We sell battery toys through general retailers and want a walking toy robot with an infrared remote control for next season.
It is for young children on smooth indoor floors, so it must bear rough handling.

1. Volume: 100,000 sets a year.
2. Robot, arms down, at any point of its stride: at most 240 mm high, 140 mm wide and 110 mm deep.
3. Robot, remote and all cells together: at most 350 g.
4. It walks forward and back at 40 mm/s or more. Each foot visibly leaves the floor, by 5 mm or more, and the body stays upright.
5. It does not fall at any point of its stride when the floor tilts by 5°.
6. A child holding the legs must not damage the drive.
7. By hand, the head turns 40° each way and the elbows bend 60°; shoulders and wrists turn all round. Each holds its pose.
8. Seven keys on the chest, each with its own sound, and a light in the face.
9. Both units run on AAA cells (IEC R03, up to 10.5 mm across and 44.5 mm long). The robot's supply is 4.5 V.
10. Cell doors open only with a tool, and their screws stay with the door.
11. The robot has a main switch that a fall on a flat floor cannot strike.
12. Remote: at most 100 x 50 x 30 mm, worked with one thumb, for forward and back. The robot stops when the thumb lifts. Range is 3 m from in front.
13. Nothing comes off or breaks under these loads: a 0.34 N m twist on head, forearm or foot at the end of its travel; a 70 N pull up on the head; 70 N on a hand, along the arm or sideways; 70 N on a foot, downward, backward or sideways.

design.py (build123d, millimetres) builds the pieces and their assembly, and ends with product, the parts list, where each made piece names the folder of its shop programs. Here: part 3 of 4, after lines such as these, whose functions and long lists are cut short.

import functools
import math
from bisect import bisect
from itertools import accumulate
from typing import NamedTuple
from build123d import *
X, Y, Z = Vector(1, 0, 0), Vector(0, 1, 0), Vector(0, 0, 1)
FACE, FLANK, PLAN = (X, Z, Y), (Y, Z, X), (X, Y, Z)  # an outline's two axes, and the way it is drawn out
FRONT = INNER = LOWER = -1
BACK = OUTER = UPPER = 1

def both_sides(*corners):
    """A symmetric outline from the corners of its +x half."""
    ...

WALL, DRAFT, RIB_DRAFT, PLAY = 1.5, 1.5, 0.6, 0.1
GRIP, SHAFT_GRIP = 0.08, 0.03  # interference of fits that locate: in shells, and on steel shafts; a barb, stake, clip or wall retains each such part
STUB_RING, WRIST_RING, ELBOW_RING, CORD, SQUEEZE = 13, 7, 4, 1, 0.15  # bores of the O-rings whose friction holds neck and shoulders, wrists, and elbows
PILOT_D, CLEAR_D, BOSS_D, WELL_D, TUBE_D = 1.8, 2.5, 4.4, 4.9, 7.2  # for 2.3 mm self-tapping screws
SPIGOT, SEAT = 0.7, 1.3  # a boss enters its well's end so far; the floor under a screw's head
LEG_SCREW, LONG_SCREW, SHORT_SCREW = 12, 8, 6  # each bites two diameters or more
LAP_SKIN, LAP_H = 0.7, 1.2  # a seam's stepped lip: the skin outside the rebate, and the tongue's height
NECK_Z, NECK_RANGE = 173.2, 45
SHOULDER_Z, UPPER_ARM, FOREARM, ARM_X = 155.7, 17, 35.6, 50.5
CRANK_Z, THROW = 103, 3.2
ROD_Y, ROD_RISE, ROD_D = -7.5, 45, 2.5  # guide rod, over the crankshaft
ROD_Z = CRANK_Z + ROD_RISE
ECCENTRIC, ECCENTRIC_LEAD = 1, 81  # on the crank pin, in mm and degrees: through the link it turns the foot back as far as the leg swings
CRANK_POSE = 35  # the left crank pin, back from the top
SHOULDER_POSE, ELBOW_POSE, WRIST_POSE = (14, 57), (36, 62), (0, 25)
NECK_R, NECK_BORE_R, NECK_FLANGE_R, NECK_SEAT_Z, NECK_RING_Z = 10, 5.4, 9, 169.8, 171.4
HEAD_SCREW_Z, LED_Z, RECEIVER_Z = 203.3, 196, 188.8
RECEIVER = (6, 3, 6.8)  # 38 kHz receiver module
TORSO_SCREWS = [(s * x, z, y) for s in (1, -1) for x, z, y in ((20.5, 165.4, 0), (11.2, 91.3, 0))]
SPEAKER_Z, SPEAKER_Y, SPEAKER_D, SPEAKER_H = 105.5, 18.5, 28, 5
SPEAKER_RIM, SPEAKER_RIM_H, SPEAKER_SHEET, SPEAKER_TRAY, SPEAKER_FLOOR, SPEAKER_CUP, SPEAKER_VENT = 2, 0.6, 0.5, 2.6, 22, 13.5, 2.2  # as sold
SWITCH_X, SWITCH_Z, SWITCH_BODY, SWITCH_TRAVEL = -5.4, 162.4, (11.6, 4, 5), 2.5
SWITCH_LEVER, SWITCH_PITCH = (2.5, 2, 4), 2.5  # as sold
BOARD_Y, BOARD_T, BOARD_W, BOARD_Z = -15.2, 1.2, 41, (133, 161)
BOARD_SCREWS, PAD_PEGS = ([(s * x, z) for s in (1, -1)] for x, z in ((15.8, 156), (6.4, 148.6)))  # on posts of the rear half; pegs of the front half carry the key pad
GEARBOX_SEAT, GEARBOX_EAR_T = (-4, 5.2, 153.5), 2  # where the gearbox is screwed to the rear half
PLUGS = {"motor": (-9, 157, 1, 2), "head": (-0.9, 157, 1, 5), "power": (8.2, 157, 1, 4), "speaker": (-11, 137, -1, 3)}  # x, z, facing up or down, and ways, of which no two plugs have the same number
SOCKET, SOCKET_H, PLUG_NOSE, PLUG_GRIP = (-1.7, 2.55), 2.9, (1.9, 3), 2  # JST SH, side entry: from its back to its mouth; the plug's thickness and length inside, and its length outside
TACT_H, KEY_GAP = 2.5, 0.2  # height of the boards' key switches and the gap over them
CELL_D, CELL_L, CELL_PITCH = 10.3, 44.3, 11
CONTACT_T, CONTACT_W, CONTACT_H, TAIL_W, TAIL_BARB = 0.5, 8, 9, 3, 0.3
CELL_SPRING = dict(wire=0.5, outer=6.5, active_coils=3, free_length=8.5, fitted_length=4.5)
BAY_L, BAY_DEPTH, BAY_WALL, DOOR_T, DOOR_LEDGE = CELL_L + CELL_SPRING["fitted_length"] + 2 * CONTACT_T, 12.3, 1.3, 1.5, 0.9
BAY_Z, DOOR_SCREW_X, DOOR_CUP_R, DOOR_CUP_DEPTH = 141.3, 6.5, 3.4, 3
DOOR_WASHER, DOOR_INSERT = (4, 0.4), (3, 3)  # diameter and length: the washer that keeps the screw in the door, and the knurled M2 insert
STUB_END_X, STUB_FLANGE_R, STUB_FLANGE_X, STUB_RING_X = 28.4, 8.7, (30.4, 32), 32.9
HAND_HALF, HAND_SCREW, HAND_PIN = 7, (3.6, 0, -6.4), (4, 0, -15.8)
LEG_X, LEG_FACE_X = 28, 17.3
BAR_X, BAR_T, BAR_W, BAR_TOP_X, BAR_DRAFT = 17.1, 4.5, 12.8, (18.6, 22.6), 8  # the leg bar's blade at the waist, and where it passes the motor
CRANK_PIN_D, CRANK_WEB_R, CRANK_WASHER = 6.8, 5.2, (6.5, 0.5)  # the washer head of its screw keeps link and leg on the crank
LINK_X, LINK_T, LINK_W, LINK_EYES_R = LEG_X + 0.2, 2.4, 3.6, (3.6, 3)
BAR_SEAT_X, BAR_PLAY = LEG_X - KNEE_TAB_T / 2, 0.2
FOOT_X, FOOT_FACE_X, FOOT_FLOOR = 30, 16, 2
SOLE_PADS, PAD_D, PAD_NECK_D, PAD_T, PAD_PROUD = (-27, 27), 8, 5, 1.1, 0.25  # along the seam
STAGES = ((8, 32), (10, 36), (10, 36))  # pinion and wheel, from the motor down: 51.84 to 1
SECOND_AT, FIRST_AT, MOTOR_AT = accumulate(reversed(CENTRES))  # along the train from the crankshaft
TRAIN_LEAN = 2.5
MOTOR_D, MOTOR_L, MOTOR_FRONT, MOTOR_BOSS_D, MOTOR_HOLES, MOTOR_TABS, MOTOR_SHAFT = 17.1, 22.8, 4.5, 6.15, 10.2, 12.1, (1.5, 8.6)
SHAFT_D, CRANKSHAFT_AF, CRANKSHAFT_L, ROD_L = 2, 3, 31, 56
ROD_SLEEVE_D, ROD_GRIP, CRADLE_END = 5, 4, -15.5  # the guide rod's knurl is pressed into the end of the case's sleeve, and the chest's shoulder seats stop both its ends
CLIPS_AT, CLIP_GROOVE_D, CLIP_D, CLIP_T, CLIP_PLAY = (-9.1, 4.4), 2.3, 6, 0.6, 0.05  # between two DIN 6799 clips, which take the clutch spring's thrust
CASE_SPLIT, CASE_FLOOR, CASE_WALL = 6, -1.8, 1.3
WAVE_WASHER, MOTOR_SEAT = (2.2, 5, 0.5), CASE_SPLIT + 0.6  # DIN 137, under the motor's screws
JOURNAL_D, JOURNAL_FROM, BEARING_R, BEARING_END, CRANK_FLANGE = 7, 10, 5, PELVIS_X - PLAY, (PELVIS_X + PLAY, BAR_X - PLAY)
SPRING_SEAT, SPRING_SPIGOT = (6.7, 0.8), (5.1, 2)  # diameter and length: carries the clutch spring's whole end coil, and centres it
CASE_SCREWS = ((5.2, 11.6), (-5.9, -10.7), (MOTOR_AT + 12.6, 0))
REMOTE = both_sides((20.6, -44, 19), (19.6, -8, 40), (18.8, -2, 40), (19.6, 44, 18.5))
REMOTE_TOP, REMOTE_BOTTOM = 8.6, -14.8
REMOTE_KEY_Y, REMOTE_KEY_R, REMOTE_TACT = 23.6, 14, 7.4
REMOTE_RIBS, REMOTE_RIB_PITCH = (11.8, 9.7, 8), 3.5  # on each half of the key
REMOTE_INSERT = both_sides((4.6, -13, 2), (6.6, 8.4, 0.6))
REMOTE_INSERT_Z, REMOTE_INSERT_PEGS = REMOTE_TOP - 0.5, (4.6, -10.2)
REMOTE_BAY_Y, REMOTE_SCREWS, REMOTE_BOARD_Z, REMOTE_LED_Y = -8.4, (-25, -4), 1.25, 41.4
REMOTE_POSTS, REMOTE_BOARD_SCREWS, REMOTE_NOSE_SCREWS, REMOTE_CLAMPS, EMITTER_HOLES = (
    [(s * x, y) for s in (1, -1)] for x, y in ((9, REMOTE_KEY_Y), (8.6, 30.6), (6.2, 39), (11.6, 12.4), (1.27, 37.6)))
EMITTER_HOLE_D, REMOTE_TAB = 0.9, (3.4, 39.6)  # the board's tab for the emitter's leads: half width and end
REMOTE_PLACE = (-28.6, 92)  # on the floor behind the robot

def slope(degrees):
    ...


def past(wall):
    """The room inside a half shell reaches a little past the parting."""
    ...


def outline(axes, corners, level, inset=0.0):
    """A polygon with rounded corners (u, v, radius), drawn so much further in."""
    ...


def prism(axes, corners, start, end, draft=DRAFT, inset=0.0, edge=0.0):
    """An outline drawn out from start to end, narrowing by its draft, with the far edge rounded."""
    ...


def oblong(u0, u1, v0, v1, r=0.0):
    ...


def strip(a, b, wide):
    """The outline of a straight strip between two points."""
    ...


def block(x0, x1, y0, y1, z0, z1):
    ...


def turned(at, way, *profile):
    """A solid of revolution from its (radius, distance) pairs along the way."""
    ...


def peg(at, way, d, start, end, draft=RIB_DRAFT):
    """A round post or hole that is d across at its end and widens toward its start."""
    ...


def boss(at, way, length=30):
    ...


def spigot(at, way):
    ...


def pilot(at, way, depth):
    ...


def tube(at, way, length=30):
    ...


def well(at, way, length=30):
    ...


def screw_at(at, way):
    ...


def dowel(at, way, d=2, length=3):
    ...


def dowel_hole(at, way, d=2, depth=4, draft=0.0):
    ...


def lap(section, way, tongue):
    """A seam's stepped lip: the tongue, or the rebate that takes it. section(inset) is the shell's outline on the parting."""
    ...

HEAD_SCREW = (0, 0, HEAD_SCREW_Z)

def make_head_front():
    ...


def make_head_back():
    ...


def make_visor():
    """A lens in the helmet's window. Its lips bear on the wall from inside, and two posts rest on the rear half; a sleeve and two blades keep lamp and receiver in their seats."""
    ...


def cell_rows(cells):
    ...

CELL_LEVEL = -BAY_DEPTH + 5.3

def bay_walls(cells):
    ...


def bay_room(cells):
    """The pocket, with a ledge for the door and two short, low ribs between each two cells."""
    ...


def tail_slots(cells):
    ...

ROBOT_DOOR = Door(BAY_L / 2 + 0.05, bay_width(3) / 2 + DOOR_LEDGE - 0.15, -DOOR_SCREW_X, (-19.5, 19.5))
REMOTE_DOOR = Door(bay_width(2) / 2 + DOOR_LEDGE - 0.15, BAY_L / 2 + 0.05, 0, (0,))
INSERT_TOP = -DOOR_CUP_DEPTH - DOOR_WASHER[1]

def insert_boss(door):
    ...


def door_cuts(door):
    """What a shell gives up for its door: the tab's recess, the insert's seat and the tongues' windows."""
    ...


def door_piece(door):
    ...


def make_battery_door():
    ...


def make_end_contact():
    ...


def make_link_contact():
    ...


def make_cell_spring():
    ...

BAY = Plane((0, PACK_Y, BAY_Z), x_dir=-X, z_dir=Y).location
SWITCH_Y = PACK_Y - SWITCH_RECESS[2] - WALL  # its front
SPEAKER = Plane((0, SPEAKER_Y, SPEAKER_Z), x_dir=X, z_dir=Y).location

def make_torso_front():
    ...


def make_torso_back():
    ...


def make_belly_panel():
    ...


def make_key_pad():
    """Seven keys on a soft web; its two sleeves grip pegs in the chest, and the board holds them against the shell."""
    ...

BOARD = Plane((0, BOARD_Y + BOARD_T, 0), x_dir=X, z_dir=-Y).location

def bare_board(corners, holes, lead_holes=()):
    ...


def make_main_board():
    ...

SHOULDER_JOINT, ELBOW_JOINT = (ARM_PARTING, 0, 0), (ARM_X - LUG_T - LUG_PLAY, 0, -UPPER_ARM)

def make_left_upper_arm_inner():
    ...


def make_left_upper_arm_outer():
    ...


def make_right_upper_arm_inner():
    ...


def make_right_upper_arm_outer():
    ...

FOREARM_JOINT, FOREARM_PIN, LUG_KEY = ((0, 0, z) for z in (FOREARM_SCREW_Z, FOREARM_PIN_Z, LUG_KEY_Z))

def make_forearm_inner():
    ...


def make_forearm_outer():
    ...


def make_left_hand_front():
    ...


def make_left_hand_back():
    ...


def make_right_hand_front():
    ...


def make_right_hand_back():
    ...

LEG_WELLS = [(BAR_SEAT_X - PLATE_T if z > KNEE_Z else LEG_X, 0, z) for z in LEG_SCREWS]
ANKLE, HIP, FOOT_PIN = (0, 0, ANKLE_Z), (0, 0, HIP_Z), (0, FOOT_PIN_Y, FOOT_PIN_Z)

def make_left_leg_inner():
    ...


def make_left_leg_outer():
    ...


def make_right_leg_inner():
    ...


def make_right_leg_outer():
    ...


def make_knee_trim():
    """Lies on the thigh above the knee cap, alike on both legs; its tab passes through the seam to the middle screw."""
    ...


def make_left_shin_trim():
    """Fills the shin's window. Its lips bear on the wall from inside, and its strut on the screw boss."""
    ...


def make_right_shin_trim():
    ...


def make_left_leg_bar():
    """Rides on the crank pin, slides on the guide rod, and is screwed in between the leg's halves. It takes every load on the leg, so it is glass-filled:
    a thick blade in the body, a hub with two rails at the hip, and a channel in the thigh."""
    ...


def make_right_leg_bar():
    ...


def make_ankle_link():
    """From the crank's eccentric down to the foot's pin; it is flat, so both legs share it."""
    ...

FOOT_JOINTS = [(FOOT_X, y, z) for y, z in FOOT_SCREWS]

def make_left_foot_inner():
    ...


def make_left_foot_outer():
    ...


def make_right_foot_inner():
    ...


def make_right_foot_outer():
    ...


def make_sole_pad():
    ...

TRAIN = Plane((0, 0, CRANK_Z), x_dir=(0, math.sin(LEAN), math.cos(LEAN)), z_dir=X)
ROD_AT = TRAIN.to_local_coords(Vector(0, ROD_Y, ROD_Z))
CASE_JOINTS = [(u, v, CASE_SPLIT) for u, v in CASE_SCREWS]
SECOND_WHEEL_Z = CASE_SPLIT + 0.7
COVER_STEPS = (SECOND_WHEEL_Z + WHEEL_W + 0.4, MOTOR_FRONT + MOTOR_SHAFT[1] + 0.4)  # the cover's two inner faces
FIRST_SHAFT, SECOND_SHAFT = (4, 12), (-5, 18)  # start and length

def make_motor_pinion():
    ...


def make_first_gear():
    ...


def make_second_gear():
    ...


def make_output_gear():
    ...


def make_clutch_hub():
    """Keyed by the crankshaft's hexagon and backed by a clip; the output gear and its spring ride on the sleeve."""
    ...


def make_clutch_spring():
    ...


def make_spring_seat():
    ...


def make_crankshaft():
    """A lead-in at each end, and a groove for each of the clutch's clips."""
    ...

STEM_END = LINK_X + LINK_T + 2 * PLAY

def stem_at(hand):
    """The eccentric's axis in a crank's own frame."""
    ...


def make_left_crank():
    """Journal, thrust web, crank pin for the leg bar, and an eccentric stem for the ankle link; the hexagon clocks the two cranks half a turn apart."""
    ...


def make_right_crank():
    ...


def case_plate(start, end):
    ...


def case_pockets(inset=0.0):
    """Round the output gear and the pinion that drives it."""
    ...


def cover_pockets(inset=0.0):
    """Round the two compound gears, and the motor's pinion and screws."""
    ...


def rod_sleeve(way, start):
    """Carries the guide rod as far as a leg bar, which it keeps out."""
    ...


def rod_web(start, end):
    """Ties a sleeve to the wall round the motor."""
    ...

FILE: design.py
def case_mounts():
    """An ear with an open slot for the screw in the torso's rear half, and a rib that backs the main board under the lower keys."""
    (x, y, z), motor_z, r = GEARBOX_SEAT, CRANK_Z + MOTOR_AT, CLEAR_D / 2
    ear = prism(FLANK, oblong(y - GEARBOX_EAR_T, y, motor_z + MOTOR_D / 2, z + 3.5, 0.4), CASE_SPLIT, x - 3, RIB_DRAFT, (x - CASE_SPLIT) * slope(RIB_DRAFT))
    ear -= prism(FACE, [(x + r, z - r, r - 0.05), (x + r, z + r, r - 0.05), (x - 4, z + r + 0.1, 0), (x - 4, z - r - 0.1, 0)], y - 4, y + 1, 0)
    rib = prism(FLANK, oblong(BOARD_Y + BOARD_T, 0, motor_z - 0.8, motor_z + 0.8), CASE_SPLIT, -CASE_SPLIT, RIB_DRAFT)
    return [TRAIN.location.inverse() * solid for solid in (ear, rib)]


def journal_bore(way, start):
    return turned((0, 0, 0), way, (JOURNAL_D / 2 + 0.27, start), (JOURNAL_D / 2 + 0.13, JOURNAL_FROM), (JOURNAL_D / 2 + 0.06, BEARING_END - 0.3), (JOURNAL_D / 2 + 0.35, BEARING_END + 0.05))


@functools.cache
def make_gear_case():
    motor, rod, sleeve_end = (MOTOR_AT, 0, 0), (ROD_AT.X, ROD_AT.Y, 0), BAR_PLAY - BAR_TOP_X[0]
    with BuildPart() as case:
        add(case_plate(MOTOR_FRONT, CASE_SPLIT))
        add(case_pockets())
        add(peg((0, 0, 0), Z, 2 * BEARING_R - 0.05, CASE_FLOOR - 0.5, -BEARING_END))
        add(peg((SECOND_AT, 0, 0), Z, 4.6, CASE_FLOOR - 0.5, SECOND_SHAFT[0] - 1.2))
        add(peg((FIRST_AT, 0, 0), Z, 4.4, MOTOR_FRONT + 0.5, FIRST_SHAFT[0] - 1.2))
        add(peg(motor, Z, MOTOR_D + 2.5, MOTOR_FRONT + 0.5, CRADLE_END))
        add([rod_sleeve(-Z, -MOTOR_FRONT - 0.5), rod_web(MOTOR_FRONT + 0.5, CRADLE_END + 0.5), *case_mounts()])
        add([peg(at, Z, BOSS_D, -1, -6.4) for at in CASE_JOINTS] + [spigot(at, Z) for at in CASE_JOINTS])
        add(prism(PLAN, oblong(MOTOR_AT + MOTOR_D / 2, CASE_SCREWS[2][0], -1.5, 1.5), MOTOR_FRONT + 0.5, -0.2, 1))  # ties the top boss to the cradle
        add([peg((MOTOR_AT, s * MOTOR_HOLES / 2, 0), Z, 4.6, CASE_SPLIT - 0.5, MOTOR_SEAT, 2) for s in (1, -1)])
        add(case_pockets(CASE_WALL), mode=Mode.SUBTRACT)
        add(turned((SECOND_AT, 0, 0), Z, (2, CASE_FLOOR - 0.5), (1.9, SECOND_WHEEL_Z - 8.15)))
        add(journal_bore(-Z, 0), mode=Mode.SUBTRACT)
        add(peg(motor, Z, MOTOR_D + 0.1, CRADLE_END - 1, MOTOR_FRONT), mode=Mode.SUBTRACT)
        tight = (ROD_D - SHAFT_GRIP) / 2
        add(turned(rod, Z, (tight + 0.4, sleeve_end - PLAY), (tight, sleeve_end + 0.3), (tight, sleeve_end + ROD_GRIP), (ROD_D / 2 + 0.05, sleeve_end + ROD_GRIP + 0.5), (ROD_D / 2 + 0.22, CASE_SPLIT + 0.1)), mode=Mode.SUBTRACT)
        with Locations((0, 0, CASE_SPLIT)):
            for u, v, d in ((MOTOR_AT, 0, MOTOR_BOSS_D + 0.1), (MOTOR_AT, MOTOR_HOLES / 2, 2.2), (MOTOR_AT, -MOTOR_HOLES / 2, 2.2)):
                with Locations((u, v)):
                    Cylinder(d / 2, 2 * (CASE_SPLIT - MOTOR_FRONT), mode=Mode.SUBTRACT)
        add(dowel_hole((SECOND_AT, 0, SECOND_WHEEL_Z - 8.15), -Z, SHAFT_D - SHAFT_GRIP, SECOND_WHEEL_Z - 8.15 - SECOND_SHAFT[0]), mode=Mode.SUBTRACT)
        add(dowel_hole((FIRST_AT, 0, CASE_SPLIT), -Z, SHAFT_D + 0.05, CASE_SPLIT - FIRST_SHAFT[0]), mode=Mode.SUBTRACT)
        add([pilot(at, Z, 5.2) for at in CASE_JOINTS], mode=Mode.SUBTRACT)
    return case.part


@functools.cache
def make_gear_cover():
    rod = (ROD_AT.X, ROD_AT.Y, CASE_SPLIT)
    first_end, second_end = sum(FIRST_SHAFT), sum(SECOND_SHAFT)
    with BuildPart() as cover:
        add(case_plate(CASE_SPLIT, CASE_SPLIT + CASE_WALL))
        add(cover_pockets())
        add(peg((0, 0, 0), Z, 2 * BEARING_R - 0.05, CASE_SPLIT + 0.5, BEARING_END))
        add([peg((u, 0, 0), Z, 4.6, COVER_STEPS[step] + 0.5, end + 0.9) for u, step, end in ((SECOND_AT, 0, second_end + 0.2), (FIRST_AT, 1, first_end))])
        add([rod_sleeve(Z, CASE_SPLIT + 0.5), rod_web(CASE_SPLIT + 0.5, COVER_STEPS[1] + 1)])
        add([peg(at, Z, 5, 0.5, SPIGOT + SEAT) for at in CASE_JOINTS])
        add(cover_pockets(CASE_WALL), mode=Mode.SUBTRACT)
        add(journal_bore(Z, CASE_SPLIT - 1), mode=Mode.SUBTRACT)
        add(dowel_hole((SECOND_AT, 0, COVER_STEPS[0]), Z, SHAFT_D + 0.05, second_end + 0.2 - COVER_STEPS[0]), mode=Mode.SUBTRACT)
        add(dowel_hole((FIRST_AT, 0, COVER_STEPS[1]), Z, SHAFT_D - SHAFT_GRIP, first_end - COVER_STEPS[1]), mode=Mode.SUBTRACT)
        add(dowel_hole(rod, Z, ROD_D + PLAY, 14), mode=Mode.SUBTRACT)
        add([well(at, Z, 3) for at in CASE_JOINTS], mode=Mode.SUBTRACT)
    return cover.part


# ======== Remote

REMOTE_BAY = Plane((0, REMOTE_BAY_Y, REMOTE_BOTTOM), x_dir=Y, z_dir=-Z).location
REMOTE_DOOR_AT = Plane((0, REMOTE_BAY_Y, REMOTE_BOTTOM), x_dir=-X, z_dir=-Z).location
REMOTE_JOINT_Z = REMOTE_BOTTOM + BAY_DEPTH + 2 + SEAT + SPIGOT  # the screws' heads lie sunk under the cells
REMOTE_JOINTS = [(0, y, REMOTE_JOINT_Z) for y in REMOTE_SCREWS]
REMOTE_NOSE_JOINTS = [(x, y, 0) for x, y in REMOTE_NOSE_SCREWS]
REMOTE_BOARD_JOINTS = [(x, y, REMOTE_BOARD_Z - SPIGOT) for x, y in REMOTE_BOARD_SCREWS]
REMOTE_KEY_AT = (0, REMOTE_KEY_Y, 0)
REMOTE_BOARD_OUTLINE = both_sides((14.4, 10.4, 1), (14.4, 32, 4), (11, 36.2, 2), (REMOTE_TAB[0], 36.2, 1), (*REMOTE_TAB, 1))
REMOTE_TACTS = [(0, REMOTE_KEY_Y + s * REMOTE_TACT) for s in (1, -1)]
REMOTE_WIRE_PADS = [(x, 12.4) for x in cell_rows(2)]  # minus and plus


def remote_form(side, wall=0.0):
    return prism(PLAN, REMOTE, -side * past(wall), (REMOTE_TOP if side == UPPER else REMOTE_BOTTOM) - side * wall, 2, wall, edge=(4.2 if side == UPPER else 3) - wall)


def remote_nose():
    """The emitter's flange lies between the wall and a rib."""
    return turned((0, 0, 0), Y, (2, REMOTE_LED_Y), (2, REMOTE_LED_Y + 1.1), (1.55, REMOTE_LED_Y + 1.1), (1.55, 46))


def emitter_rib(side):
    return prism(PLAN, oblong(-0.6, 0.6, REMOTE_TAB[1] + 0.3, 45), 0, side * 16, -RIB_DRAFT)


def remote_lap(tongue):
    """All round, but for the nose."""
    return lap(lambda inset: Face(outline(PLAN, REMOTE, 0, inset)), Z, tongue) - block(-2.4 - 0.3 * tongue, 2.4 + 0.3 * tongue, 0, 50, -1, 3)


@functools.cache
def make_remote_top():
    with BuildPart() as shell:
        add(remote_form(UPPER))
        posts = [peg((x, y, 0), Z, 4, REMOTE_TOP, REMOTE_BOARD_Z + BOARD_T) - peg(REMOTE_KEY_AT, Z, 2 * REMOTE_KEY_R + 2.4, 0, 9, 0) for x, y in REMOTE_CLAMPS]
        webs = [prism(PLAN, strip((x, y), (1.3 * x, y + 5), 1.2), LAP_H + 0.3, REMOTE_TOP, -RIB_DRAFT) for x, y in REMOTE_NOSE_SCREWS]
        add(remote_form(UPPER, WALL).cut(*(boss(at, -Z) for at in REMOTE_JOINTS + REMOTE_NOSE_JOINTS), *posts, emitter_rib(UPPER)).cut(*webs), mode=Mode.SUBTRACT)
        add([spigot(at, -Z) for at in REMOTE_NOSE_JOINTS])
        add([peg(REMOTE_KEY_AT, Z, 2 * REMOTE_KEY_R + 0.4, 3, 10, 0), remote_nose(), remote_lap(tongue=False)], mode=Mode.SUBTRACT)
        add(prism(PLAN, REMOTE_INSERT, REMOTE_INSERT_Z, REMOTE_TOP + 1, 0, -0.05), mode=Mode.SUBTRACT)
        add([peg((0, y, 0), Z, 2.2, 6, 9, 0) for y in REMOTE_INSERT_PEGS], mode=Mode.SUBTRACT)
        add([pilot(at, -Z, REMOTE_TOP - 1.3 - REMOTE_JOINT_Z) for at in REMOTE_JOINTS] + [pilot(at, -Z, LONG_SCREW - 1.2) for at in REMOTE_NOSE_JOINTS], mode=Mode.SUBTRACT)
    return shell.part

@functools.cache
def make_remote_bottom():
    with BuildPart() as shell:
        add(remote_form(LOWER))
        inside = [REMOTE_BAY * bay_walls(2), REMOTE_DOOR_AT * peg(REMOTE_DOOR.screw, Z, 2 * DOOR_CUP_R + 3, 0, INSERT_TOP - BAY_WALL), REMOTE_DOOR_AT * insert_boss(REMOTE_DOOR),
                  *(peg((x, y, 0), Z, 4, REMOTE_BOTTOM, REMOTE_BOARD_Z) for x, y in REMOTE_POSTS), *(boss(at, Z) for at in REMOTE_BOARD_JOINTS), *(tube(at, -Z) for at in REMOTE_NOSE_JOINTS), emitter_rib(LOWER)]
        add(remote_form(LOWER, WALL).cut(*inside), mode=Mode.SUBTRACT)
        add([tube(at, -Z, 5) for at in REMOTE_JOINTS] + [remote_lap(tongue=True)])
        add([peg((x, y, 0), Z, 4, -2, REMOTE_BOARD_Z) for x, y in REMOTE_POSTS] + [boss(at, Z, 2) for at in REMOTE_BOARD_JOINTS])
        add([peg((x, y, 0), Z, 2.6, REMOTE_BOTTOM + BAY_DEPTH, REMOTE_BOARD_Z, 1) for x, y in (*REMOTE_CLAMPS, REMOTE_TACTS[1])])  # under the board's tail and its rear switch
        add([dowel((x, y, REMOTE_BOARD_Z), Z, CLEAR_D - PLAY, BOARD_T + 1) for x, y in REMOTE_POSTS])
        add(REMOTE_BAY * bay_room(2), mode=Mode.SUBTRACT)
        add([REMOTE_BAY * cut for cut in tail_slots(2)] + [REMOTE_DOOR_AT * cut for cut in door_cuts(REMOTE_DOOR)], mode=Mode.SUBTRACT)
        add([well(at, -Z, 8) for at in REMOTE_JOINTS] + [well(at, -Z) for at in REMOTE_NOSE_JOINTS] + [remote_nose()], mode=Mode.SUBTRACT)
        add([pilot(at, Z, 13) for at in REMOTE_BOARD_JOINTS], mode=Mode.SUBTRACT)
    return shell.part


def make_remote_door():
    return door_piece(REMOTE_DOOR)


@functools.cache
def make_remote_key():
    """One soft rocking disc: its front half sends forward, its rear half back. Two sleeves stand on the board's pins."""
    r, under, board = REMOTE_KEY_R, REMOTE_TOP - WALL, REMOTE_BOARD_Z + BOARD_T
    with BuildPart() as key:
        add(turned(REMOTE_KEY_AT, Z, (r + 1, under - 1), (r + 1, under), (r, under), (r - 0.1, REMOTE_TOP + 0.4), (r - 1, REMOTE_TOP + 1), (1, REMOTE_TOP + 1)))
        with BuildSketch(Plane.XY.offset(REMOTE_TOP + 1)):
            for s in (1, -1):
                for k, long in enumerate(REMOTE_RIBS, 1):
                    with Locations((0, REMOTE_KEY_Y + s * k * REMOTE_RIB_PITCH)):
                        SlotOverall(long, 2.3)
        extrude(amount=0.6)
        add(block(-r - 1, r + 1, REMOTE_KEY_Y - 0.4, REMOTE_KEY_Y + 0.4, REMOTE_TOP + 0.6, REMOTE_TOP + 2), mode=Mode.SUBTRACT)
        add([peg((x, y, 0), Z, 3, under - 0.5, board + TACT_H + KEY_GAP, 4) for x, y in REMOTE_TACTS])
        add([peg((x, y, 0), Z, 5, under - 0.5, board, 2) for x, y in REMOTE_POSTS])
        add([peg((x, y, 0), Z, CLEAR_D - PLAY, board - 1, board + 2.4, 0) for x, y in REMOTE_POSTS], mode=Mode.SUBTRACT)
        add([peg(at, Z, BOSS_D + 0.6, under - 2, under, 0) for at in REMOTE_NOSE_JOINTS], mode=Mode.SUBTRACT)
    return key.part


def remote_insert(staked):
    seat = REMOTE_TOP - WALL
    tip = [(1, seat), (1.7, seat), (1.7, seat - 0.8)] if staked else [(1, seat - 0.8 * 1.7 ** 2)]
    with BuildPart() as insert:
        add(prism(PLAN, REMOTE_INSERT, REMOTE_INSERT_Z, REMOTE_TOP + 0.7, 3, edge=0.3))
        add([turned((0, y, 0), Z, (1, REMOTE_TOP), *tip) for y in REMOTE_INSERT_PEGS])
    return insert.part


def make_remote_insert():
    return remote_insert(staked=True)


def make_remote_board():
    return bare_board(REMOTE_BOARD_OUTLINE, REMOTE_POSTS + REMOTE_BOARD_SCREWS, EMITTER_HOLES)


# ======== Bought parts

def pan_screw(d, length, head_d, head_h, point):
    with BuildPart() as screw:
        add(turned((0, 0, 0), Z, (d * (0.1 if point > 1 else 0.38), -length), (d / 2, -length + point), (d / 2, 0), (head_d / 2, 0), (head_d / 2, head_h * 0.55), (head_d * 0.33, head_h)))
        with Locations((0, 0, head_h)), PolarLocations(0, 2, angular_range=180):  # cross recess
            Box(d, 0.5, head_h * 1.2, mode=Mode.SUBTRACT)
    return screw.part


def make_tapping_screw(length):
    return pan_screw(2.3, length, 4.4, 1.9, 1.84)


def make_crank_screw():
    with BuildPart() as screw:
        add(make_tapping_screw(LONG_SCREW))
        Cylinder(CRANK_WASHER[0] / 2, CRANK_WASHER[1], align=(Align.CENTER, Align.CENTER, Align.MIN))
    return screw.part


def make_m2_screw(length):
    return pan_screw(2, length, 4, 1.6, 0.24)


def make_ring(bore, outside, thickness):
    with BuildPart() as ring:
        with BuildSketch():
            Circle(outside / 2)
            Circle(bore / 2, mode=Mode.SUBTRACT)
        extrude(amount=thickness)
    return ring.part


def make_threaded_insert():
    with BuildPart() as insert:
        with BuildSketch():
            Circle(DOOR_INSERT[0] / 2)
            Circle(1, mode=Mode.SUBTRACT)
        extrude(amount=-DOOR_INSERT[1])
    return insert.part


def make_e_clip():
    with BuildPart() as clip:
        with BuildSketch():
            Circle(CLIP_D / 2)
            Circle(CLIP_GROOVE_D / 2, mode=Mode.SUBTRACT)
            Rectangle(CLIP_D, 0.85 * CLIP_GROOVE_D, align=(Align.MIN, Align.CENTER), mode=Mode.SUBTRACT)
        extrude(amount=CLIP_T)
    return clip.part


def make_pin(length, d=SHAFT_D):
    with BuildPart() as pin:
        Cylinder(d / 2, length, align=(Align.CENTER, Align.CENTER, Align.MIN))
        chamfer(pin.edges().filter_by(GeomType.CIRCLE), 0.2)
    return pin.part


def make_o_ring(bore):
    with BuildPart() as ring:
        Torus((bore + CORD) / 2, CORD / 2)
    return ring.part


def make_cell():
    r = CELL_D / 2
    with BuildPart() as cell:
        add(turned((0, 0, 0), Z, (r - 0.4, 0), (r, 0.5), (r, CELL_L - 1.7), (r - 0.4, CELL_L - 1.2), (1.85, CELL_L - 1.2), (1.85, CELL_L)))
    return cell.part


def make_motor():
    with BuildPart() as motor:
        add(turned((0, 0, 0), Z, (2.35, -MOTOR_L - 2), (2.35, -MOTOR_L), (MOTOR_D / 2, -MOTOR_L), (MOTOR_D / 2, -0.4), (MOTOR_D / 2 - 0.4, 0), (MOTOR_BOSS_D / 2, 0), (MOTOR_BOSS_D / 2, 1.6)))
        with Locations((0, 0, -MOTOR_L)), GridLocations(MOTOR_TABS, 0, 2, 1):  # solder tags
            Box(0.3, 1.8, 6)
        with GridLocations(0, MOTOR_HOLES, 1, 2):
            Cylinder(1, 6, mode=Mode.SUBTRACT)
        add(peg((0, 0, 0), Z, MOTOR_SHAFT[0] + 0.04, 2, -MOTOR_L, 0), mode=Mode.SUBTRACT)
    return motor.part


def make_motor_shaft():
    with BuildPart() as shaft:
        add(turned((0, 0, 0), Z, (MOTOR_SHAFT[0] / 2, -MOTOR_L + 0.05), (MOTOR_SHAFT[0] / 2, MOTOR_SHAFT[1] - 0.2), (MOTOR_SHAFT[0] / 2 - 0.2, MOTOR_SHAFT[1])))
    return shaft.part


def make_speaker_basket():
    a, b, g, t = SPEAKER_D / 2 - SPEAKER_RIM - 0.8, SPEAKER_FLOOR / 2, -SPEAKER_RIM_H, SPEAKER_SHEET
    with BuildPart() as basket:
        with BuildSketch(Plane.XZ):  # sheet, pressed to a tray with a flat rim
            with BuildLine():
                Polyline((0, -SPEAKER_TRAY), (b, -SPEAKER_TRAY), (a, g), (SPEAKER_D / 2, g), (SPEAKER_D / 2, g - t), (a + t, g - t), (b + 0.4, -SPEAKER_TRAY - t), (0, -SPEAKER_TRAY - t), close=True)
            make_face()
        revolve(axis=Axis.Z)
        with PolarLocations((SPEAKER_CUP + SPEAKER_FLOOR) / 4, 6):
            Cylinder(SPEAKER_VENT / 2, 100, mode=Mode.SUBTRACT)
        with Locations((0, 0, -SPEAKER_H)):
            Cylinder(SPEAKER_CUP / 2, SPEAKER_H - SPEAKER_TRAY, align=(Align.CENTER, Align.CENTER, Align.MIN))  # the magnet in its cup
        fillet(basket.edges().group_by(Axis.Z)[0], 0.5)
    return basket.part


def make_speaker_cone():
    a, g, c = SPEAKER_D / 2 - SPEAKER_RIM, -SPEAKER_RIM_H, SPEAKER_CUP * 0.36
    roll, low = 0.07 * SPEAKER_D, -SPEAKER_TRAY + 0.6
    with BuildPart() as cone:
        with BuildSketch(Plane.XZ):  # rim, roll, cone and dome
            with BuildLine():
                for up in (0, 0.25):
                    Line((a - 0.02, g + up), (a - 0.8, g + up))
                    ThreePointArc((a - 0.8, g + up), (a - 0.8 - roll / 2, g + up + 0.1 * roll), (a - 0.8 - roll, g + up))
                    Line((a - 0.8 - roll, g + up), (c, low + up))
                    ThreePointArc((c, low + up), (c / 2, low + up + 0.19 * c), (0, low + up + 0.25 * c))
                Line((a - 0.02, g), (a - 0.02, g + 0.25))
                Line((0, low + 0.25 * c), (0, low + 0.25 * c + 0.25))
            make_face()
        revolve(axis=Axis.Z)
    return cone.part


def make_speaker_gasket():
    with BuildPart() as gasket:
        Cylinder(SPEAKER_D / 2, SPEAKER_RIM_H, align=(Align.CENTER, Align.CENTER, Align.MAX))
        Cylinder(SPEAKER_D / 2 - SPEAKER_RIM, SPEAKER_RIM_H, align=(Align.CENTER, Align.CENTER, Align.MAX), mode=Mode.SUBTRACT)
    return gasket.part


SPEAKER_TAGS = [(s * SPEAKER_CUP * 0.1, -(SPEAKER_FLOOR + SPEAKER_CUP) / 4, -SPEAKER_TRAY - 1.1) for s in (-1, 1)]


def make_speaker_terminals():
    wide = (SPEAKER_FLOOR - SPEAKER_CUP) / 2 - 0.6
    with BuildPart() as terminals:
        with Locations((0, SPEAKER_TAGS[0][1], -SPEAKER_TRAY - SPEAKER_SHEET)):
            Box(SPEAKER_CUP * 0.38, wide, 0.6, align=(Align.CENTER, Align.CENTER, Align.MAX))
        with Locations(*SPEAKER_TAGS):
            Cylinder(min(wide, SPEAKER_CUP * 0.2) * 0.4, 0.2, align=(Align.CENTER, Align.CENTER, Align.MAX))  # solder
    return terminals.part


def make_led():
    with BuildPart() as led:
        Cylinder(1.9, 1, align=(Align.CENTER, Align.CENTER, Align.MIN))
        Cylinder(1.5, 5.16, align=(Align.CENTER, Align.CENTER, Align.MIN))
        fillet(led.edges().sort_by(Axis.Z)[-1], 1.4)
        with Locations((0, 0, -2)), GridLocations(2.54, 0, 2, 1):
            Box(0.5, 0.5, 4)
    return led.part


def make_emitter():
    """Its leads are bent up through the board."""
    with BuildPart() as emitter:
        add(make_led())
        for x, y in EMITTER_HOLES:
            add(block(x - 0.25, x + 0.25, 0.25, -REMOTE_BOARD_Z - BOARD_T - 0.8, y - REMOTE_LED_Y - 0.25, y - REMOTE_LED_Y + 0.25))
    return emitter.part


def make_receiver():
    wide, deep, high = RECEIVER
    with BuildPart() as receiver:
        Box(wide, deep, high, align=(Align.CENTER, Align.MIN, Align.CENTER))
        with Locations((0, 0, 0.6)):
            Sphere(2)
        with Locations((0, 1.4, -high / 2 - 1.2)), GridLocations(1.5, 0, 3, 1):
            Box(0.5, 0.4, 2.6)
    return receiver.part


def make_switch_body():
    long, wide, high = SWITCH_BODY
    with BuildPart() as body:
        with Locations((0, 0, high / 2)):
            Box(long - 0.4, wide - 0.4, high)  # base
            with Locations((0, 0, 0.4)):
                Box(long, wide, high - 0.8)  # steel frame folded round it
        with Locations((0, 0, high)):
            Box(SWITCH_LEVER[0] + SWITCH_TRAVEL + 0.2, SWITCH_LEVER[1] + 0.2, 2, mode=Mode.SUBTRACT)
        with Locations((0, 0, -1.2)), GridLocations(SWITCH_PITCH, 0, 3, 1):
            Box(0.6, 0.4, 4)
    return body.part


def make_switch_lever():
    """At the off end of its travel."""
    with BuildPart() as lever:
        with Locations((-SWITCH_TRAVEL / 2, 0, SWITCH_BODY[2] - 0.95)):
            Box(*SWITCH_LEVER[:2], SWITCH_LEVER[2] + 0.95, align=(Align.CENTER, Align.CENTER, Align.MIN))
    return lever.part


def plug_nose(ways, less=0.0):
    wide, (thick, long) = ways + 0.8 - less, PLUG_NOSE
    return block(-wide / 2, wide / 2, (SOCKET_H - thick + less) / 2, (SOCKET_H + thick - less) / 2, SOCKET[1] - long, SOCKET[1])


def make_socket(ways):
    """It lies on the board at y = 0, with its mouth toward +z."""
    with BuildPart() as socket:
        add(block(-ways / 2 - 1, ways / 2 + 1, 0, SOCKET_H, *SOCKET))
        add(plug_nose(ways, SHAFT_GRIP), mode=Mode.SUBTRACT)
    return socket.part


def make_plug(ways):
    with BuildPart() as plug:
        add(plug_nose(ways))
        add(block(-ways / 2 - 0.5, ways / 2 + 0.5, 0.3, SOCKET_H, SOCKET[1], SOCKET[1] + PLUG_GRIP))
    return plug.part



def leg_pose(s, crank=CRANK_POSE):
    """The places of leg, foot and ankle link on side s. The bar's slot passes over the guide rod, and the link sets the foot's angle."""
    out = lambda degrees: Vector(0, math.sin(math.radians(degrees)), math.cos(math.radians(degrees))) * s
    heading = lambda v: math.atan2(v.Z, v.Y)
    swung = lambda drawn_at, to, angle: Pos(to) * Rot(math.degrees(angle), 0, 0) * Pos(-Vector(drawn_at))
    hip = Z * CRANK_Z + out(crank) * THROW
    eye, to_rod = hip + out(crank + ECCENTRIC_LEAD) * ECCENTRIC, Vector(0, ROD_Y, ROD_Z) - hip
    leg = swung(HIP, hip, heading(to_rod) - math.acos(ROD_Y / to_rod.length))
    ankle = (leg * Pos(ANKLE)).position
    lever, link, span = Vector(FOOT_PIN) - Vector(ANKLE), Vector(FOOT_PIN) - Vector(HIP), eye - ankle
    corner = math.acos((lever.length ** 2 + span.length ** 2 - link.length ** 2) / (2 * lever.length * span.length))
    foot = swung(ANKLE, ankle, heading(span) - corner - heading(lever))
    return leg, foot, swung(HIP, eye, heading((foot * Pos(FOOT_PIN)).position - eye) - heading(link))


SIDES = {"left": 1, "right": -1}
LEG, FOOT, LINK = ({s: leg_pose(s)[k] for s in (1, -1)} for k in range(3))
ARM = {s: Pos(0, 0, SHOULDER_Z) * Rot(SHOULDER_POSE[s < 0], 0, 0) for s in (1, -1)}
ELBOW = {s: ARM[s] * Pos(s * ARM_X, 0, -UPPER_ARM) * Rot(-ELBOW_POSE[s < 0], 0, 0) for s in (1, -1)}
CUFF_AT = {s: ELBOW[s] * Rot(0, 0, 90 - 90 * s) for s in (1, -1)}
HAND = {s: ELBOW[s] * Pos(0, 0, -FOREARM) * Rot(0, 0, s * WRIST_POSE[s < 0]) for s in (1, -1)}
GEARBOX = TRAIN.location
REMOTE_AT = Pos(*REMOTE_PLACE, -REMOTE_BOTTOM)
SWITCH = Plane((SWITCH_X, SWITCH_Y - SWITCH_BODY[2], SWITCH_Z), x_dir=X, z_dir=Y).location
PLUG_AT = {name: Plane((x, BOARD_Y + BOARD_T, z), x_dir=X * up, z_dir=Z * up).location for name, (x, z, up, _) in PLUGS.items()}

# Each pinion is turned so that its gap faces the wheel's tooth.
CRANK_TURN = TRAIN_LEAN - CRANK_POSE
SECOND_TURN, FIRST_TURN, MOTOR_TURN = list(accumulate(reversed(STAGES), lambda turn, stage: 180 + (180 - turn * stage[1]) / stage[0], initial=CRANK_TURN))[1:]
CRANKSHAFT = GEARBOX * Rot(0, 0, CRANK_TURN)
CRANK = {s: CRANKSHAFT * Rot(0, 90 - 90 * s, 0) for s in (1, -1)}


def sided(s, point):
    return (s * point[0], *point[1:])


def along_cell(k, cells, x):
    """A place on the axis of cell k, x from the bay's middle toward its plus end; the cells lie head to tail."""
    way = X * (-1) ** k
    return Plane(Vector(0, cell_rows(cells)[k], CELL_LEVEL) + way * x, z_dir=way).location


def on_end_wall(s, y):
    return Plane((s * BAY_L / 2, y, -BAY_DEPTH), x_dir=Y * -s, z_dir=X * -s).location


def bay_places(bay, cells):
    rows, start = cell_rows(cells), -BAY_L / 2 + CONTACT_T
    return {"cells": [bay * along_cell(k, cells, start + CELL_SPRING["fitted_length"]) for k in range(cells)], "springs": [bay * along_cell(k, cells, start) for k in range(cells)],
            "links": [bay * on_end_wall((-1) ** k, y) for k, y in enumerate(cell_rows(cells - 1))], "ends": [bay * on_end_wall(-1, rows[0]), bay * on_end_wall(-(-1) ** cells, rows[-1])]}


BAYS = [bay_places(BAY, 3), bay_places(REMOTE_AT * REMOTE_BAY, 2)]
DOORS = [(BAY, ROBOT_DOOR), (REMOTE_AT * REMOTE_DOOR_AT, REMOTE_DOOR)]

if __name__ == "__main__":
    leg_screw, long_screw, short_screw, crank_screw = make_tapping_screw(LEG_SCREW), make_tapping_screw(LONG_SCREW), make_tapping_screw(SHORT_SCREW), make_crank_screw()
    cell, cell_spring, link_contact, end_contact, clip = make_cell(), make_cell_spring(), make_link_contact(), make_end_contact(), make_e_clip()
    m2_screw, sole_pad, ankle_link = make_m2_screw(5), make_sole_pad(), make_ankle_link()
    stub_ring, wrist_ring, elbow_ring = make_o_ring(STUB_RING), make_o_ring(WRIST_RING), make_o_ring(ELBOW_RING)
    threaded_insert, door_washer, wave_washer = make_threaded_insert(), make_ring(2 - SHAFT_GRIP, *DOOR_WASHER), make_ring(*WAVE_WASHER)
    sockets, plugs = ({ways: make(ways) for *_, ways in PLUGS.values()} for make in (make_socket, make_plug))
    assembly = Compound(children=[
        Pos() * make_torso_back(),  # Torso back-1
        Pos() * make_torso_front(),  # Torso front-1
        *[screw_at((x, y, z), Y) * long_screw for x, z, y in TORSO_SCREWS],  # Torso screw
        Pos() * make_belly_panel(),  # Belly panel-1
        Pos() * make_key_pad(),  # Key pad-1
        BOARD * make_main_board(),  # Main board-1
        *[Plane((x, BOARD_Y, z), z_dir=-Y).location * short_screw for x, z in BOARD_SCREWS],  # Board screw
        PLUG_AT["power"] * sockets[4],  # Power socket-1
        PLUG_AT["power"] * plugs[4],  # Power plug-1
        PLUG_AT["motor"] * sockets[2],  # Motor socket-1
        PLUG_AT["motor"] * plugs[2],  # Motor plug-1
        PLUG_AT["speaker"] * sockets[3],  # Speaker socket-1
        PLUG_AT["speaker"] * plugs[3],  # Speaker plug-1
        PLUG_AT["head"] * sockets[5],  # Head socket-1
        PLUG_AT["head"] * plugs[5],  # Head plug-1
        SPEAKER * make_speaker_basket(),  # Speaker-1
        SPEAKER * make_speaker_cone(),  # Speaker cone-1
        SPEAKER * make_speaker_gasket(),  # Speaker gasket-1
        SPEAKER * make_speaker_terminals(),  # Speaker terminals-1
        SWITCH * make_switch_body(),  # Power switch-1
        SWITCH * make_switch_lever(),  # Switch lever-1
        BAY * make_battery_door(),  # Battery door-1
        *[at * Pos(door.screw - Z * (DOOR_CUP_DEPTH - 1.2)) * m2_screw for at, door in DOORS],  # Door screw
        *[at * Pos(door.screw + Z * INSERT_TOP) * door_washer for at, door in DOORS],  # Door washer
        *[at * Pos(door.screw + Z * INSERT_TOP) * threaded_insert for at, door in DOORS],  # Door nut
        *[at * cell for bay in BAYS for at in bay["cells"]],  # Cell
        *[at * cell_spring for bay in BAYS for at in bay["springs"]],  # Cell spring
        *[at * link_contact for bay in BAYS for at in bay["links"]],  # Link contact
        *[at * end_contact for bay in BAYS for at in bay["ends"]],  # End contact
        GEARBOX * make_gear_case(),  # Gear case-1
        GEARBOX * make_gear_cover(),  # Gear cover-1
        *[GEARBOX * screw_at(at, Z) * short_screw for at in CASE_JOINTS],  # Gearbox screw
        Plane(Vector(GEARBOX_SEAT) - Y * GEARBOX_EAR_T, z_dir=-Y).location * long_screw,  # Mounting screw-1
        GEARBOX * Pos(MOTOR_AT, 0, MOTOR_FRONT) * make_motor(),  # Motor-1
        GEARBOX * Pos(MOTOR_AT, 0, MOTOR_FRONT) * make_motor_shaft(),  # Motor shaft-1
        *[GEARBOX * Pos(MOTOR_AT, s * MOTOR_HOLES / 2, MOTOR_SEAT) * wave_washer for s in (1, -1)],  # Motor washer
        *[GEARBOX * Pos(MOTOR_AT, s * MOTOR_HOLES / 2, MOTOR_SEAT + WAVE_WASHER[2]) * m2_screw for s in (1, -1)],  # Motor screw
        GEARBOX * Pos(MOTOR_AT, 0, 0) * Rot(0, 0, MOTOR_TURN) * make_motor_pinion(),  # Motor pinion-1
        GEARBOX * Pos(FIRST_AT, 0, 0) * Rot(0, 0, FIRST_TURN) * make_first_gear(),  # First gear-1
        GEARBOX * Pos(SECOND_AT, 0, 0) * Rot(0, 0, SECOND_TURN) * make_second_gear(),  # Second gear-1
        GEARBOX * Pos(FIRST_AT, 0, FIRST_SHAFT[0]) * make_pin(FIRST_SHAFT[1]),  # First shaft-1
        GEARBOX * Pos(SECOND_AT, 0, SECOND_SHAFT[0]) * make_pin(SECOND_SHAFT[1]),  # Second shaft-1
        GEARBOX * Pos(ROD_AT.X, ROD_AT.Y, -ROD_L / 2) * make_pin(ROD_L, ROD_D),  # Guide rod-1
        CRANKSHAFT * make_crankshaft(),  # Crankshaft-1
        CRANKSHAFT * make_clutch_hub(),  # Clutch hub-1
        CRANKSHAFT * make_output_gear(),  # Output gear-1
        CRANKSHAFT * Pos(0, 0, CLIPS_AT[0] + SPRING_SEAT[1]) * make_clutch_spring(),  # Clutch spring-1
        CRANKSHAFT * Pos(0, 0, CLIPS_AT[0]) * make_spring_seat(),  # Spring seat-1
        *[CRANKSHAFT * Pos(0, 0, z) * clip for z in (CLIPS_AT[1], CLIPS_AT[0] - CLIP_T)],  # Clutch clip
        CRANK[1] * make_left_crank(),  # Left crank-1
        CRANK[-1] * make_right_crank(),  # Right crank-1
        *[CRANK[s] * Pos(stem_at(s) + Z * STEM_END) * crank_screw for s in (1, -1)],  # Crank screw
        Pos() * make_head_back(),  # Head back-1
        Pos() * make_head_front(),  # Head front-1
        Pos() * make_visor(),  # Visor-1
        screw_at(HEAD_SCREW, Y) * long_screw,  # Head screw-1
        Plane((0, 1, LED_Z), x_dir=X, z_dir=-Y).location * make_led(),  # Visor LED-1
        Pos(0, 0, RECEIVER_Z) * make_receiver(),  # Infrared receiver-1
        Pos(0, 0, NECK_RING_Z) * stub_ring,  # Neck ring-1
        *[Plane((s * STUB_RING_X, 0, SHOULDER_Z), z_dir=X).location * stub_ring for s in (1, -1)],  # Shoulder ring
        *[ELBOW[s] * Rot(0, 90, 0) * elbow_ring for s in (1, -1)],  # Elbow ring
        *[HAND[s] * Pos(0, 0, WALL / 2) * wrist_ring for s in (1, -1)],  # Wrist ring
        ARM[1] * make_left_upper_arm_inner(),  # Left upper arm inner-1
        ARM[1] * make_left_upper_arm_outer(),  # Left upper arm outer-1
        ARM[-1] * make_right_upper_arm_inner(),  # Right upper arm inner-1
        ARM[-1] * make_right_upper_arm_outer(),  # Right upper arm outer-1
        *[ARM[s] * screw_at(sided(s, SHOULDER_JOINT), X * -s) * long_screw for s in (1, -1)],  # Shoulder screw
        *[ARM[s] * screw_at(sided(s, ELBOW_JOINT), X * -s) * long_screw for s in (1, -1)],  # Elbow screw
        *[CUFF_AT[s] * make_forearm_inner() for s in (1, -1)],  # Forearm inner
        *[CUFF_AT[s] * make_forearm_outer() for s in (1, -1)],  # Forearm outer
        *[CUFF_AT[s] * screw_at(FOREARM_JOINT, -X) * long_screw for s in (1, -1)],  # Forearm screw
        HAND[1] * make_left_hand_front(),  # Left hand front-1
        HAND[1] * make_left_hand_back(),  # Left hand back-1
        HAND[-1] * make_right_hand_front(),  # Right hand front-1
        HAND[-1] * make_right_hand_back(),  # Right hand back-1
        *[HAND[s] * screw_at(sided(s, HAND_SCREW), Y) * short_screw for s in (1, -1)],  # Hand screw
        LEG[1] * make_left_leg_inner(),  # Left leg inner-1
        LEG[1] * make_left_leg_outer(),  # Left leg outer-1
        LEG[1] * make_left_leg_bar(),  # Left leg bar-1
        LEG[1] * make_left_shin_trim(),  # Left shin trim-1
        LEG[-1] * make_right_leg_inner(),  # Right leg inner-1
        LEG[-1] * make_right_leg_outer(),  # Right leg outer-1
        LEG[-1] * make_right_leg_bar(),  # Right leg bar-1
        LEG[-1] * make_right_shin_trim(),  # Right shin trim-1
        *[LEG[s] * Pos((s - 1) * LEG_X, 0, 0) * make_knee_trim() for s in (1, -1)],  # Knee trim
        *[LEG[s] * screw_at(sided(s, at), X * -s) * leg_screw for s in (1, -1) for at in LEG_WELLS],  # Leg screw
        FOOT[1] * make_left_foot_inner(),  # Left foot inner-1
        FOOT[1] * make_left_foot_outer(),  # Left foot outer-1
        FOOT[-1] * make_right_foot_inner(),  # Right foot inner-1
        FOOT[-1] * make_right_foot_outer(),  # Right foot outer-1
        *[FOOT[s] * screw_at(sided(s, at), X * -s) * long_screw for s in (1, -1) for at in FOOT_JOINTS],  # Foot screw
        *[LINK[s] * Pos((s - 1) * (LINK_X + LINK_T / 2), 0, 0) * ankle_link for s in (1, -1)],  # Ankle link
        *[FOOT[s] * Pos(s * FOOT_X, y, -PAD_PROUD) * sole_pad for s in (1, -1) for y in SOLE_PADS],  # Sole pad
        REMOTE_AT * make_remote_bottom(),  # Remote bottom-1
        REMOTE_AT * make_remote_top(),  # Remote top-1
        REMOTE_AT * make_remote_key(),  # Remote key-1
        REMOTE_AT * make_remote_insert(),  # Remote insert-1
        REMOTE_AT * Pos(0, 0, REMOTE_BOARD_Z) * make_remote_board(),  # Remote board-1
        REMOTE_AT * Plane((0, REMOTE_LED_Y, 0), x_dir=X, z_dir=Y).location * make_emitter(),  # Remote emitter-1
        REMOTE_AT * REMOTE_DOOR_AT * make_remote_door(),  # Remote door-1
        *[REMOTE_AT * screw_at(at, -Z) * short_screw for at in REMOTE_JOINTS],  # Remote screw
        *[REMOTE_AT * screw_at(at, -Z) * long_screw for at in REMOTE_NOSE_JOINTS],  # Nose screw
        *[REMOTE_AT * Pos(x, y, REMOTE_BOARD_Z + BOARD_T) * short_screw for x, y in REMOTE_BOARD_SCREWS],  # Remote board screw
    ])

    TURQUOISE, BLACK, NATURAL = "#48dcd0 plastic", "#101418 plastic", "#ece8dc plastic"
    made = lambda material, finish, *names, **more: {n: {"folder": n.lower().replace(" ", "_"), "material": material, "finish": finish, **more} for n in names}
    bought = lambda what, *names, **more: {n: {"bought": what, **more} for n in names}
    handed = lambda *names: [f"{side} {n}" for side in ("Left", "Right") for n in names]
    MOTOR = "brushed DC motor 17.1 x 22.8, 3.5 V, 4700 rpm, stall 2.35 mN m at 0.41 A"
    SLIDER = "slide switch SPDT, 11.6 x 4, 2.5 mm travel, lever 4"  # 0.2 A, so it switches only a MOSFET's gate
    SOUNDER = "small loudspeaker 28 x 5, 8 ohm, 0.5 W"
    pieces = {
        **made("PP", TURQUOISE, "Torso back", set=True),
        **made("PP", TURQUOISE, "Torso front", "Battery door", "Head back", "Head front", "Forearm inner", "Forearm outer", "Remote bottom", "Remote top", "Remote door",
               *handed("upper arm inner", "upper arm outer", "hand front", "hand back", "leg inner", "leg outer", "foot inner", "foot outer")),
        **made("ABS", BLACK, "Belly panel", set=True), **made("ABS", BLACK, "Knee trim", *handed("shin trim")),
        **made("ABS", "#1c2460 plastic", "Remote insert", set=True),
        **made("ABS", NATURAL, "Gear case", "Gear cover"),
        **made("PA6-GF30", TURQUOISE, *handed("leg bar")), **made("PA6-GF30", NATURAL, "Ankle link"),
        **made("acetal (POM)", NATURAL, "Motor pinion", "First gear", "Second gear", "Output gear", "Clutch hub", "Spring seat", *handed("crank")),
        **made("PC", "#14284c plastic", "Visor"),
        **made("silicone", "black rubber", "Key pad"),
        **made("silicone", "#48dcd0 rubber", "Remote key"),
        **made("rubber", "black rubber", "Sole pad"),
        **made("free-cutting steel 11SMnPb30", "steel", "Crankshaft"),
        **made("spring steel", "steel", "Clutch spring"),
        **made("spring steel", "nickel", "Cell spring", "Link contact", "End contact"),
        **made("FR4", "green", "Main board", "Remote board"),
        **bought(f"TAPPING 2.3x{LONG_SCREW}", "Torso screw", "Head screw", "Shoulder screw", "Elbow screw", "Forearm screw", "Foot screw", "Mounting screw", "Nose screw"),
        **bought(f"TAPPING 2.3x{SHORT_SCREW}", "Board screw", "Gearbox screw", "Hand screw", "Remote screw", "Remote board screw"), **bought(f"TAPPING 2.3x{LEG_SCREW}", "Leg screw"),
        **bought(f"washer-head tapping screw 2.3 x {LONG_SCREW}", "Crank screw", finish="zinc steel", material="steel", grams=0.4,
                 threads=[{"male": True, "d": 2.3, "pitch": -1, "from": [0, 0, 0], "to": [0, 0, -LONG_SCREW]}]),
        **bought("ISO7045 M2x5", "Motor screw", "Door screw"), **bought("DIN137 M2", "Motor washer"), **bought(f"DIN6799 {CLIP_GROOVE_D}", "Clutch clip"),
        **bought(f"INSERT M2x{DOOR_INSERT[1]}", "Door nut"),
        **bought("nylon retaining washer for M2, 4 x 0.4", "Door washer", finish="white plastic", material="PA6"),
        **bought(f"ISO2338 2x{FIRST_SHAFT[1]}", "First shaft"), **bought(f"ISO2338 2x{SECOND_SHAFT[1]}", "Second shaft"),
        **bought(f"steel axle {ROD_D} x {ROD_L} with a {ROD_GRIP} mm knurl", "Guide rod", finish="steel", material="steel", grams=2.2),
        **bought("CELL AAA", "Cell", grams=11.5),
        **bought(f"ORING {ELBOW_RING}x{CORD}", "Elbow ring"), **bought(f"ORING {STUB_RING}x{CORD}", "Neck ring", "Shoulder ring"), **bought(f"ORING {WRIST_RING}x{CORD}", "Wrist ring"),
        **bought("LED 3", "Visor LED", finish="clear"),
        **bought("infrared LED 3 mm, 940 nm, 1.3 V 50 mA", "Remote emitter", finish="clear", material="epoxy", grams=0.1),
        **bought("infrared receiver module 38 kHz, 2.7 to 5.5 V", "Infrared receiver", finish="black plastic", material="epoxy", grams=0.3),

        **bought(SOUNDER, "Speaker", finish="zinc steel", material="zinc steel", grams=5.2), **bought(SOUNDER, "Speaker cone", finish="black", material="paper or polyester film", grams=0.16, flexible=True),
        **bought(SOUNDER, "Speaker gasket", finish="grey", material="grey board", grams=0.08), **bought(SOUNDER, "Speaker terminals", finish="green", material="epoxy board with solder pads", grams=0.03),
        **{f"{name.title()} {part}": {"bought": f"JST SH {what}, {ways} ways, 1 A", "finish": "white plastic", "material": "PA6", "grams": round(0.02 + 0.01 * ways, 2)}
           for name, (*_, ways) in PLUGS.items() for part, what in (("socket", "side-entry socket"), ("plug", "keyed plug"))},
        **bought(SLIDER, "Power switch", finish="zinc steel", material="zinc steel", grams=0.5), **bought(SLIDER, "Switch lever", finish="black plastic", material="pom", grams=0.04),
        **bought(MOTOR, "Motor", finish="zinc steel", material="steel", grams=17.5,
                 threads=[{"male": False, "d": 2, "pitch": 0.4, "from": [0, s * MOTOR_HOLES / 2, 0], "to": [0, s * MOTOR_HOLES / 2, -3]} for s in (1, -1)]),
        **bought(MOTOR, "Motor shaft", finish="steel", material="steel", grams=0.5),
    }

    one = lambda *names: [f"{n}-1" for n in names]
    some = lambda name, first, count=1: [f"{name}-{first + k}" for k in range(count)]
    point = lambda at, *p: (at * Pos(*p)).position
    way = lambda at, *v: point(at, *v) - at.position
    put = lambda copies, come_from=None, travel=30: {"put": copies, **({"from": come_from, "travel": travel} if come_from is not None else {})}
    group = lambda name, steps, come_from, travel=30: [{"group": name, "steps": steps}, put([f"@{name}"], come_from, travel)]
    hinge = lambda name, on, moves, at, axis=X, **more: {"name": name, "type": "hinge", "on": on, "moves": moves, "at": at, "axis": axis, **more}

    SPRUNG = {"End contact-1": "Cell spring-1", "Link contact-1": "Cell spring-2", "Link contact-2": "Cell spring-3", "End contact-3": "Cell spring-4", "Link contact-3": "Cell spring-5"}
    BAY_CONTACTS = {"Torso back-1": some("End contact", 1, 2) + some("Link contact", 1, 2), "Remote bottom-1": some("End contact", 3, 2) + ["Link contact-3"]}
    SOCKET_COPIES, PLUG_COPIES = (one(*(f"{name.title()} {part}" for name in PLUGS)) for part in ("socket", "plug"))

    bodies = {
        "torso": one("Torso back", "Torso front"),
        "head": one("Head back", "Head front", "Visor", "Head screw", "Visor LED", "Infrared receiver", "Neck ring"),
        "crankshaft": one("Crankshaft", "Clutch hub", "Output gear", "Clutch spring", "Spring seat", *handed("crank"))
        + some("Crank screw", 1, 2) + some("Clutch clip", 1, 2),  # the output gear slips on the hub when the legs are held
        "second gear": one("Second gear"), "first gear": one("First gear"), "rotor": one("Motor shaft", "Motor pinion"), "switch lever": one("Switch lever"),
    }
    joins = [
        *([*one(*pair), "press"] for pair in (("Motor pinion", "Motor shaft"), ("Second shaft", "Gear case"), ("First shaft", "Gear cover"), ("Clutch hub", "Crankshaft"), ("Guide rod", "Gear case"))),
        *([crank, "Crankshaft-1", "press"] for crank in one(*handed("crank"))),
        *([copy, shell, "press"] for shell, copies in BAY_CONTACTS.items() for copy in copies),  # barbed tails
        *([f"Door nut-{k}", shell, "press"] for k, shell in enumerate(BAY_CONTACTS, 1)),  # set hot, so that the plastic flows into the knurl; drawn smooth
        *([f"Door washer-{k}", f"Door screw-{k}", "press"] for k in (1, 2)),  # its bore grips in the thread's root
        ["Visor LED-1", "Head back-1", "press"],  # locates its flange; the visor's sleeve holds it square and keeps it in
        *([spring, plate, "solder"] for plate, spring in SPRUNG.items()),
        *([socket, "Main board-1", "solder"] for socket in SOCKET_COPIES),
        *([plug, socket, "press"] for plug, socket in zip(PLUG_COPIES, SOCKET_COPIES)),  # the contacts' grip
        ["Remote emitter-1", "Remote board-1", "solder"],
        *([*one(*pair), "stake"] for pair in (("Belly panel", "Torso front"), ("Torso back", "Power switch"), ("Torso back", "Speaker"), ("Remote insert", "Remote top"))),
    ]
    joints = [
        hinge("neck", "torso", "head", (0, 0, NECK_Z), Z, range=[-NECK_RANGE, NECK_RANGE], holds_by=one("Neck ring", "Torso front")),
        hinge("crank", "torso", "crankshaft", GEARBOX.position),
        *(hinge(name, "torso", name, point(GEARBOX, u, 0, CASE_SPLIT)) for name, u in (("second gear", SECOND_AT), ("first gear", FIRST_AT), ("rotor", MOTOR_AT))),
        {"name": "power", "type": "slide", "on": "torso", "moves": "switch lever", "at": SWITCH.position, "axis": X, "range": [0, SWITCH_TRAVEL], "holds_by": one("Switch lever", "Power switch")},
    ]
    stops = [{"joint": joint, "at": at, "between": one(*pair)} for joint, ends, pair in (("neck", (-NECK_RANGE, NECK_RANGE), ("Head back", "Torso back")), ("power", (0, SWITCH_TRAVEL), ("Switch lever", "Power switch"))) for at in ends]
    couples = [{"follows": follows, "drive": drive, "ratio": -wheel / pinion, "between": one(*pair)} for (pinion, wheel), (follows, drive, pair) in zip(STAGES, (
        ("rotor", "first gear", ("Motor pinion", "First gear")), ("first gear", "second gear", ("First gear", "Second gear")), ("second gear", "crank", ("Second gear", "Output gear"))))]
    loops, fit_arms, fit_legs = [], [], []
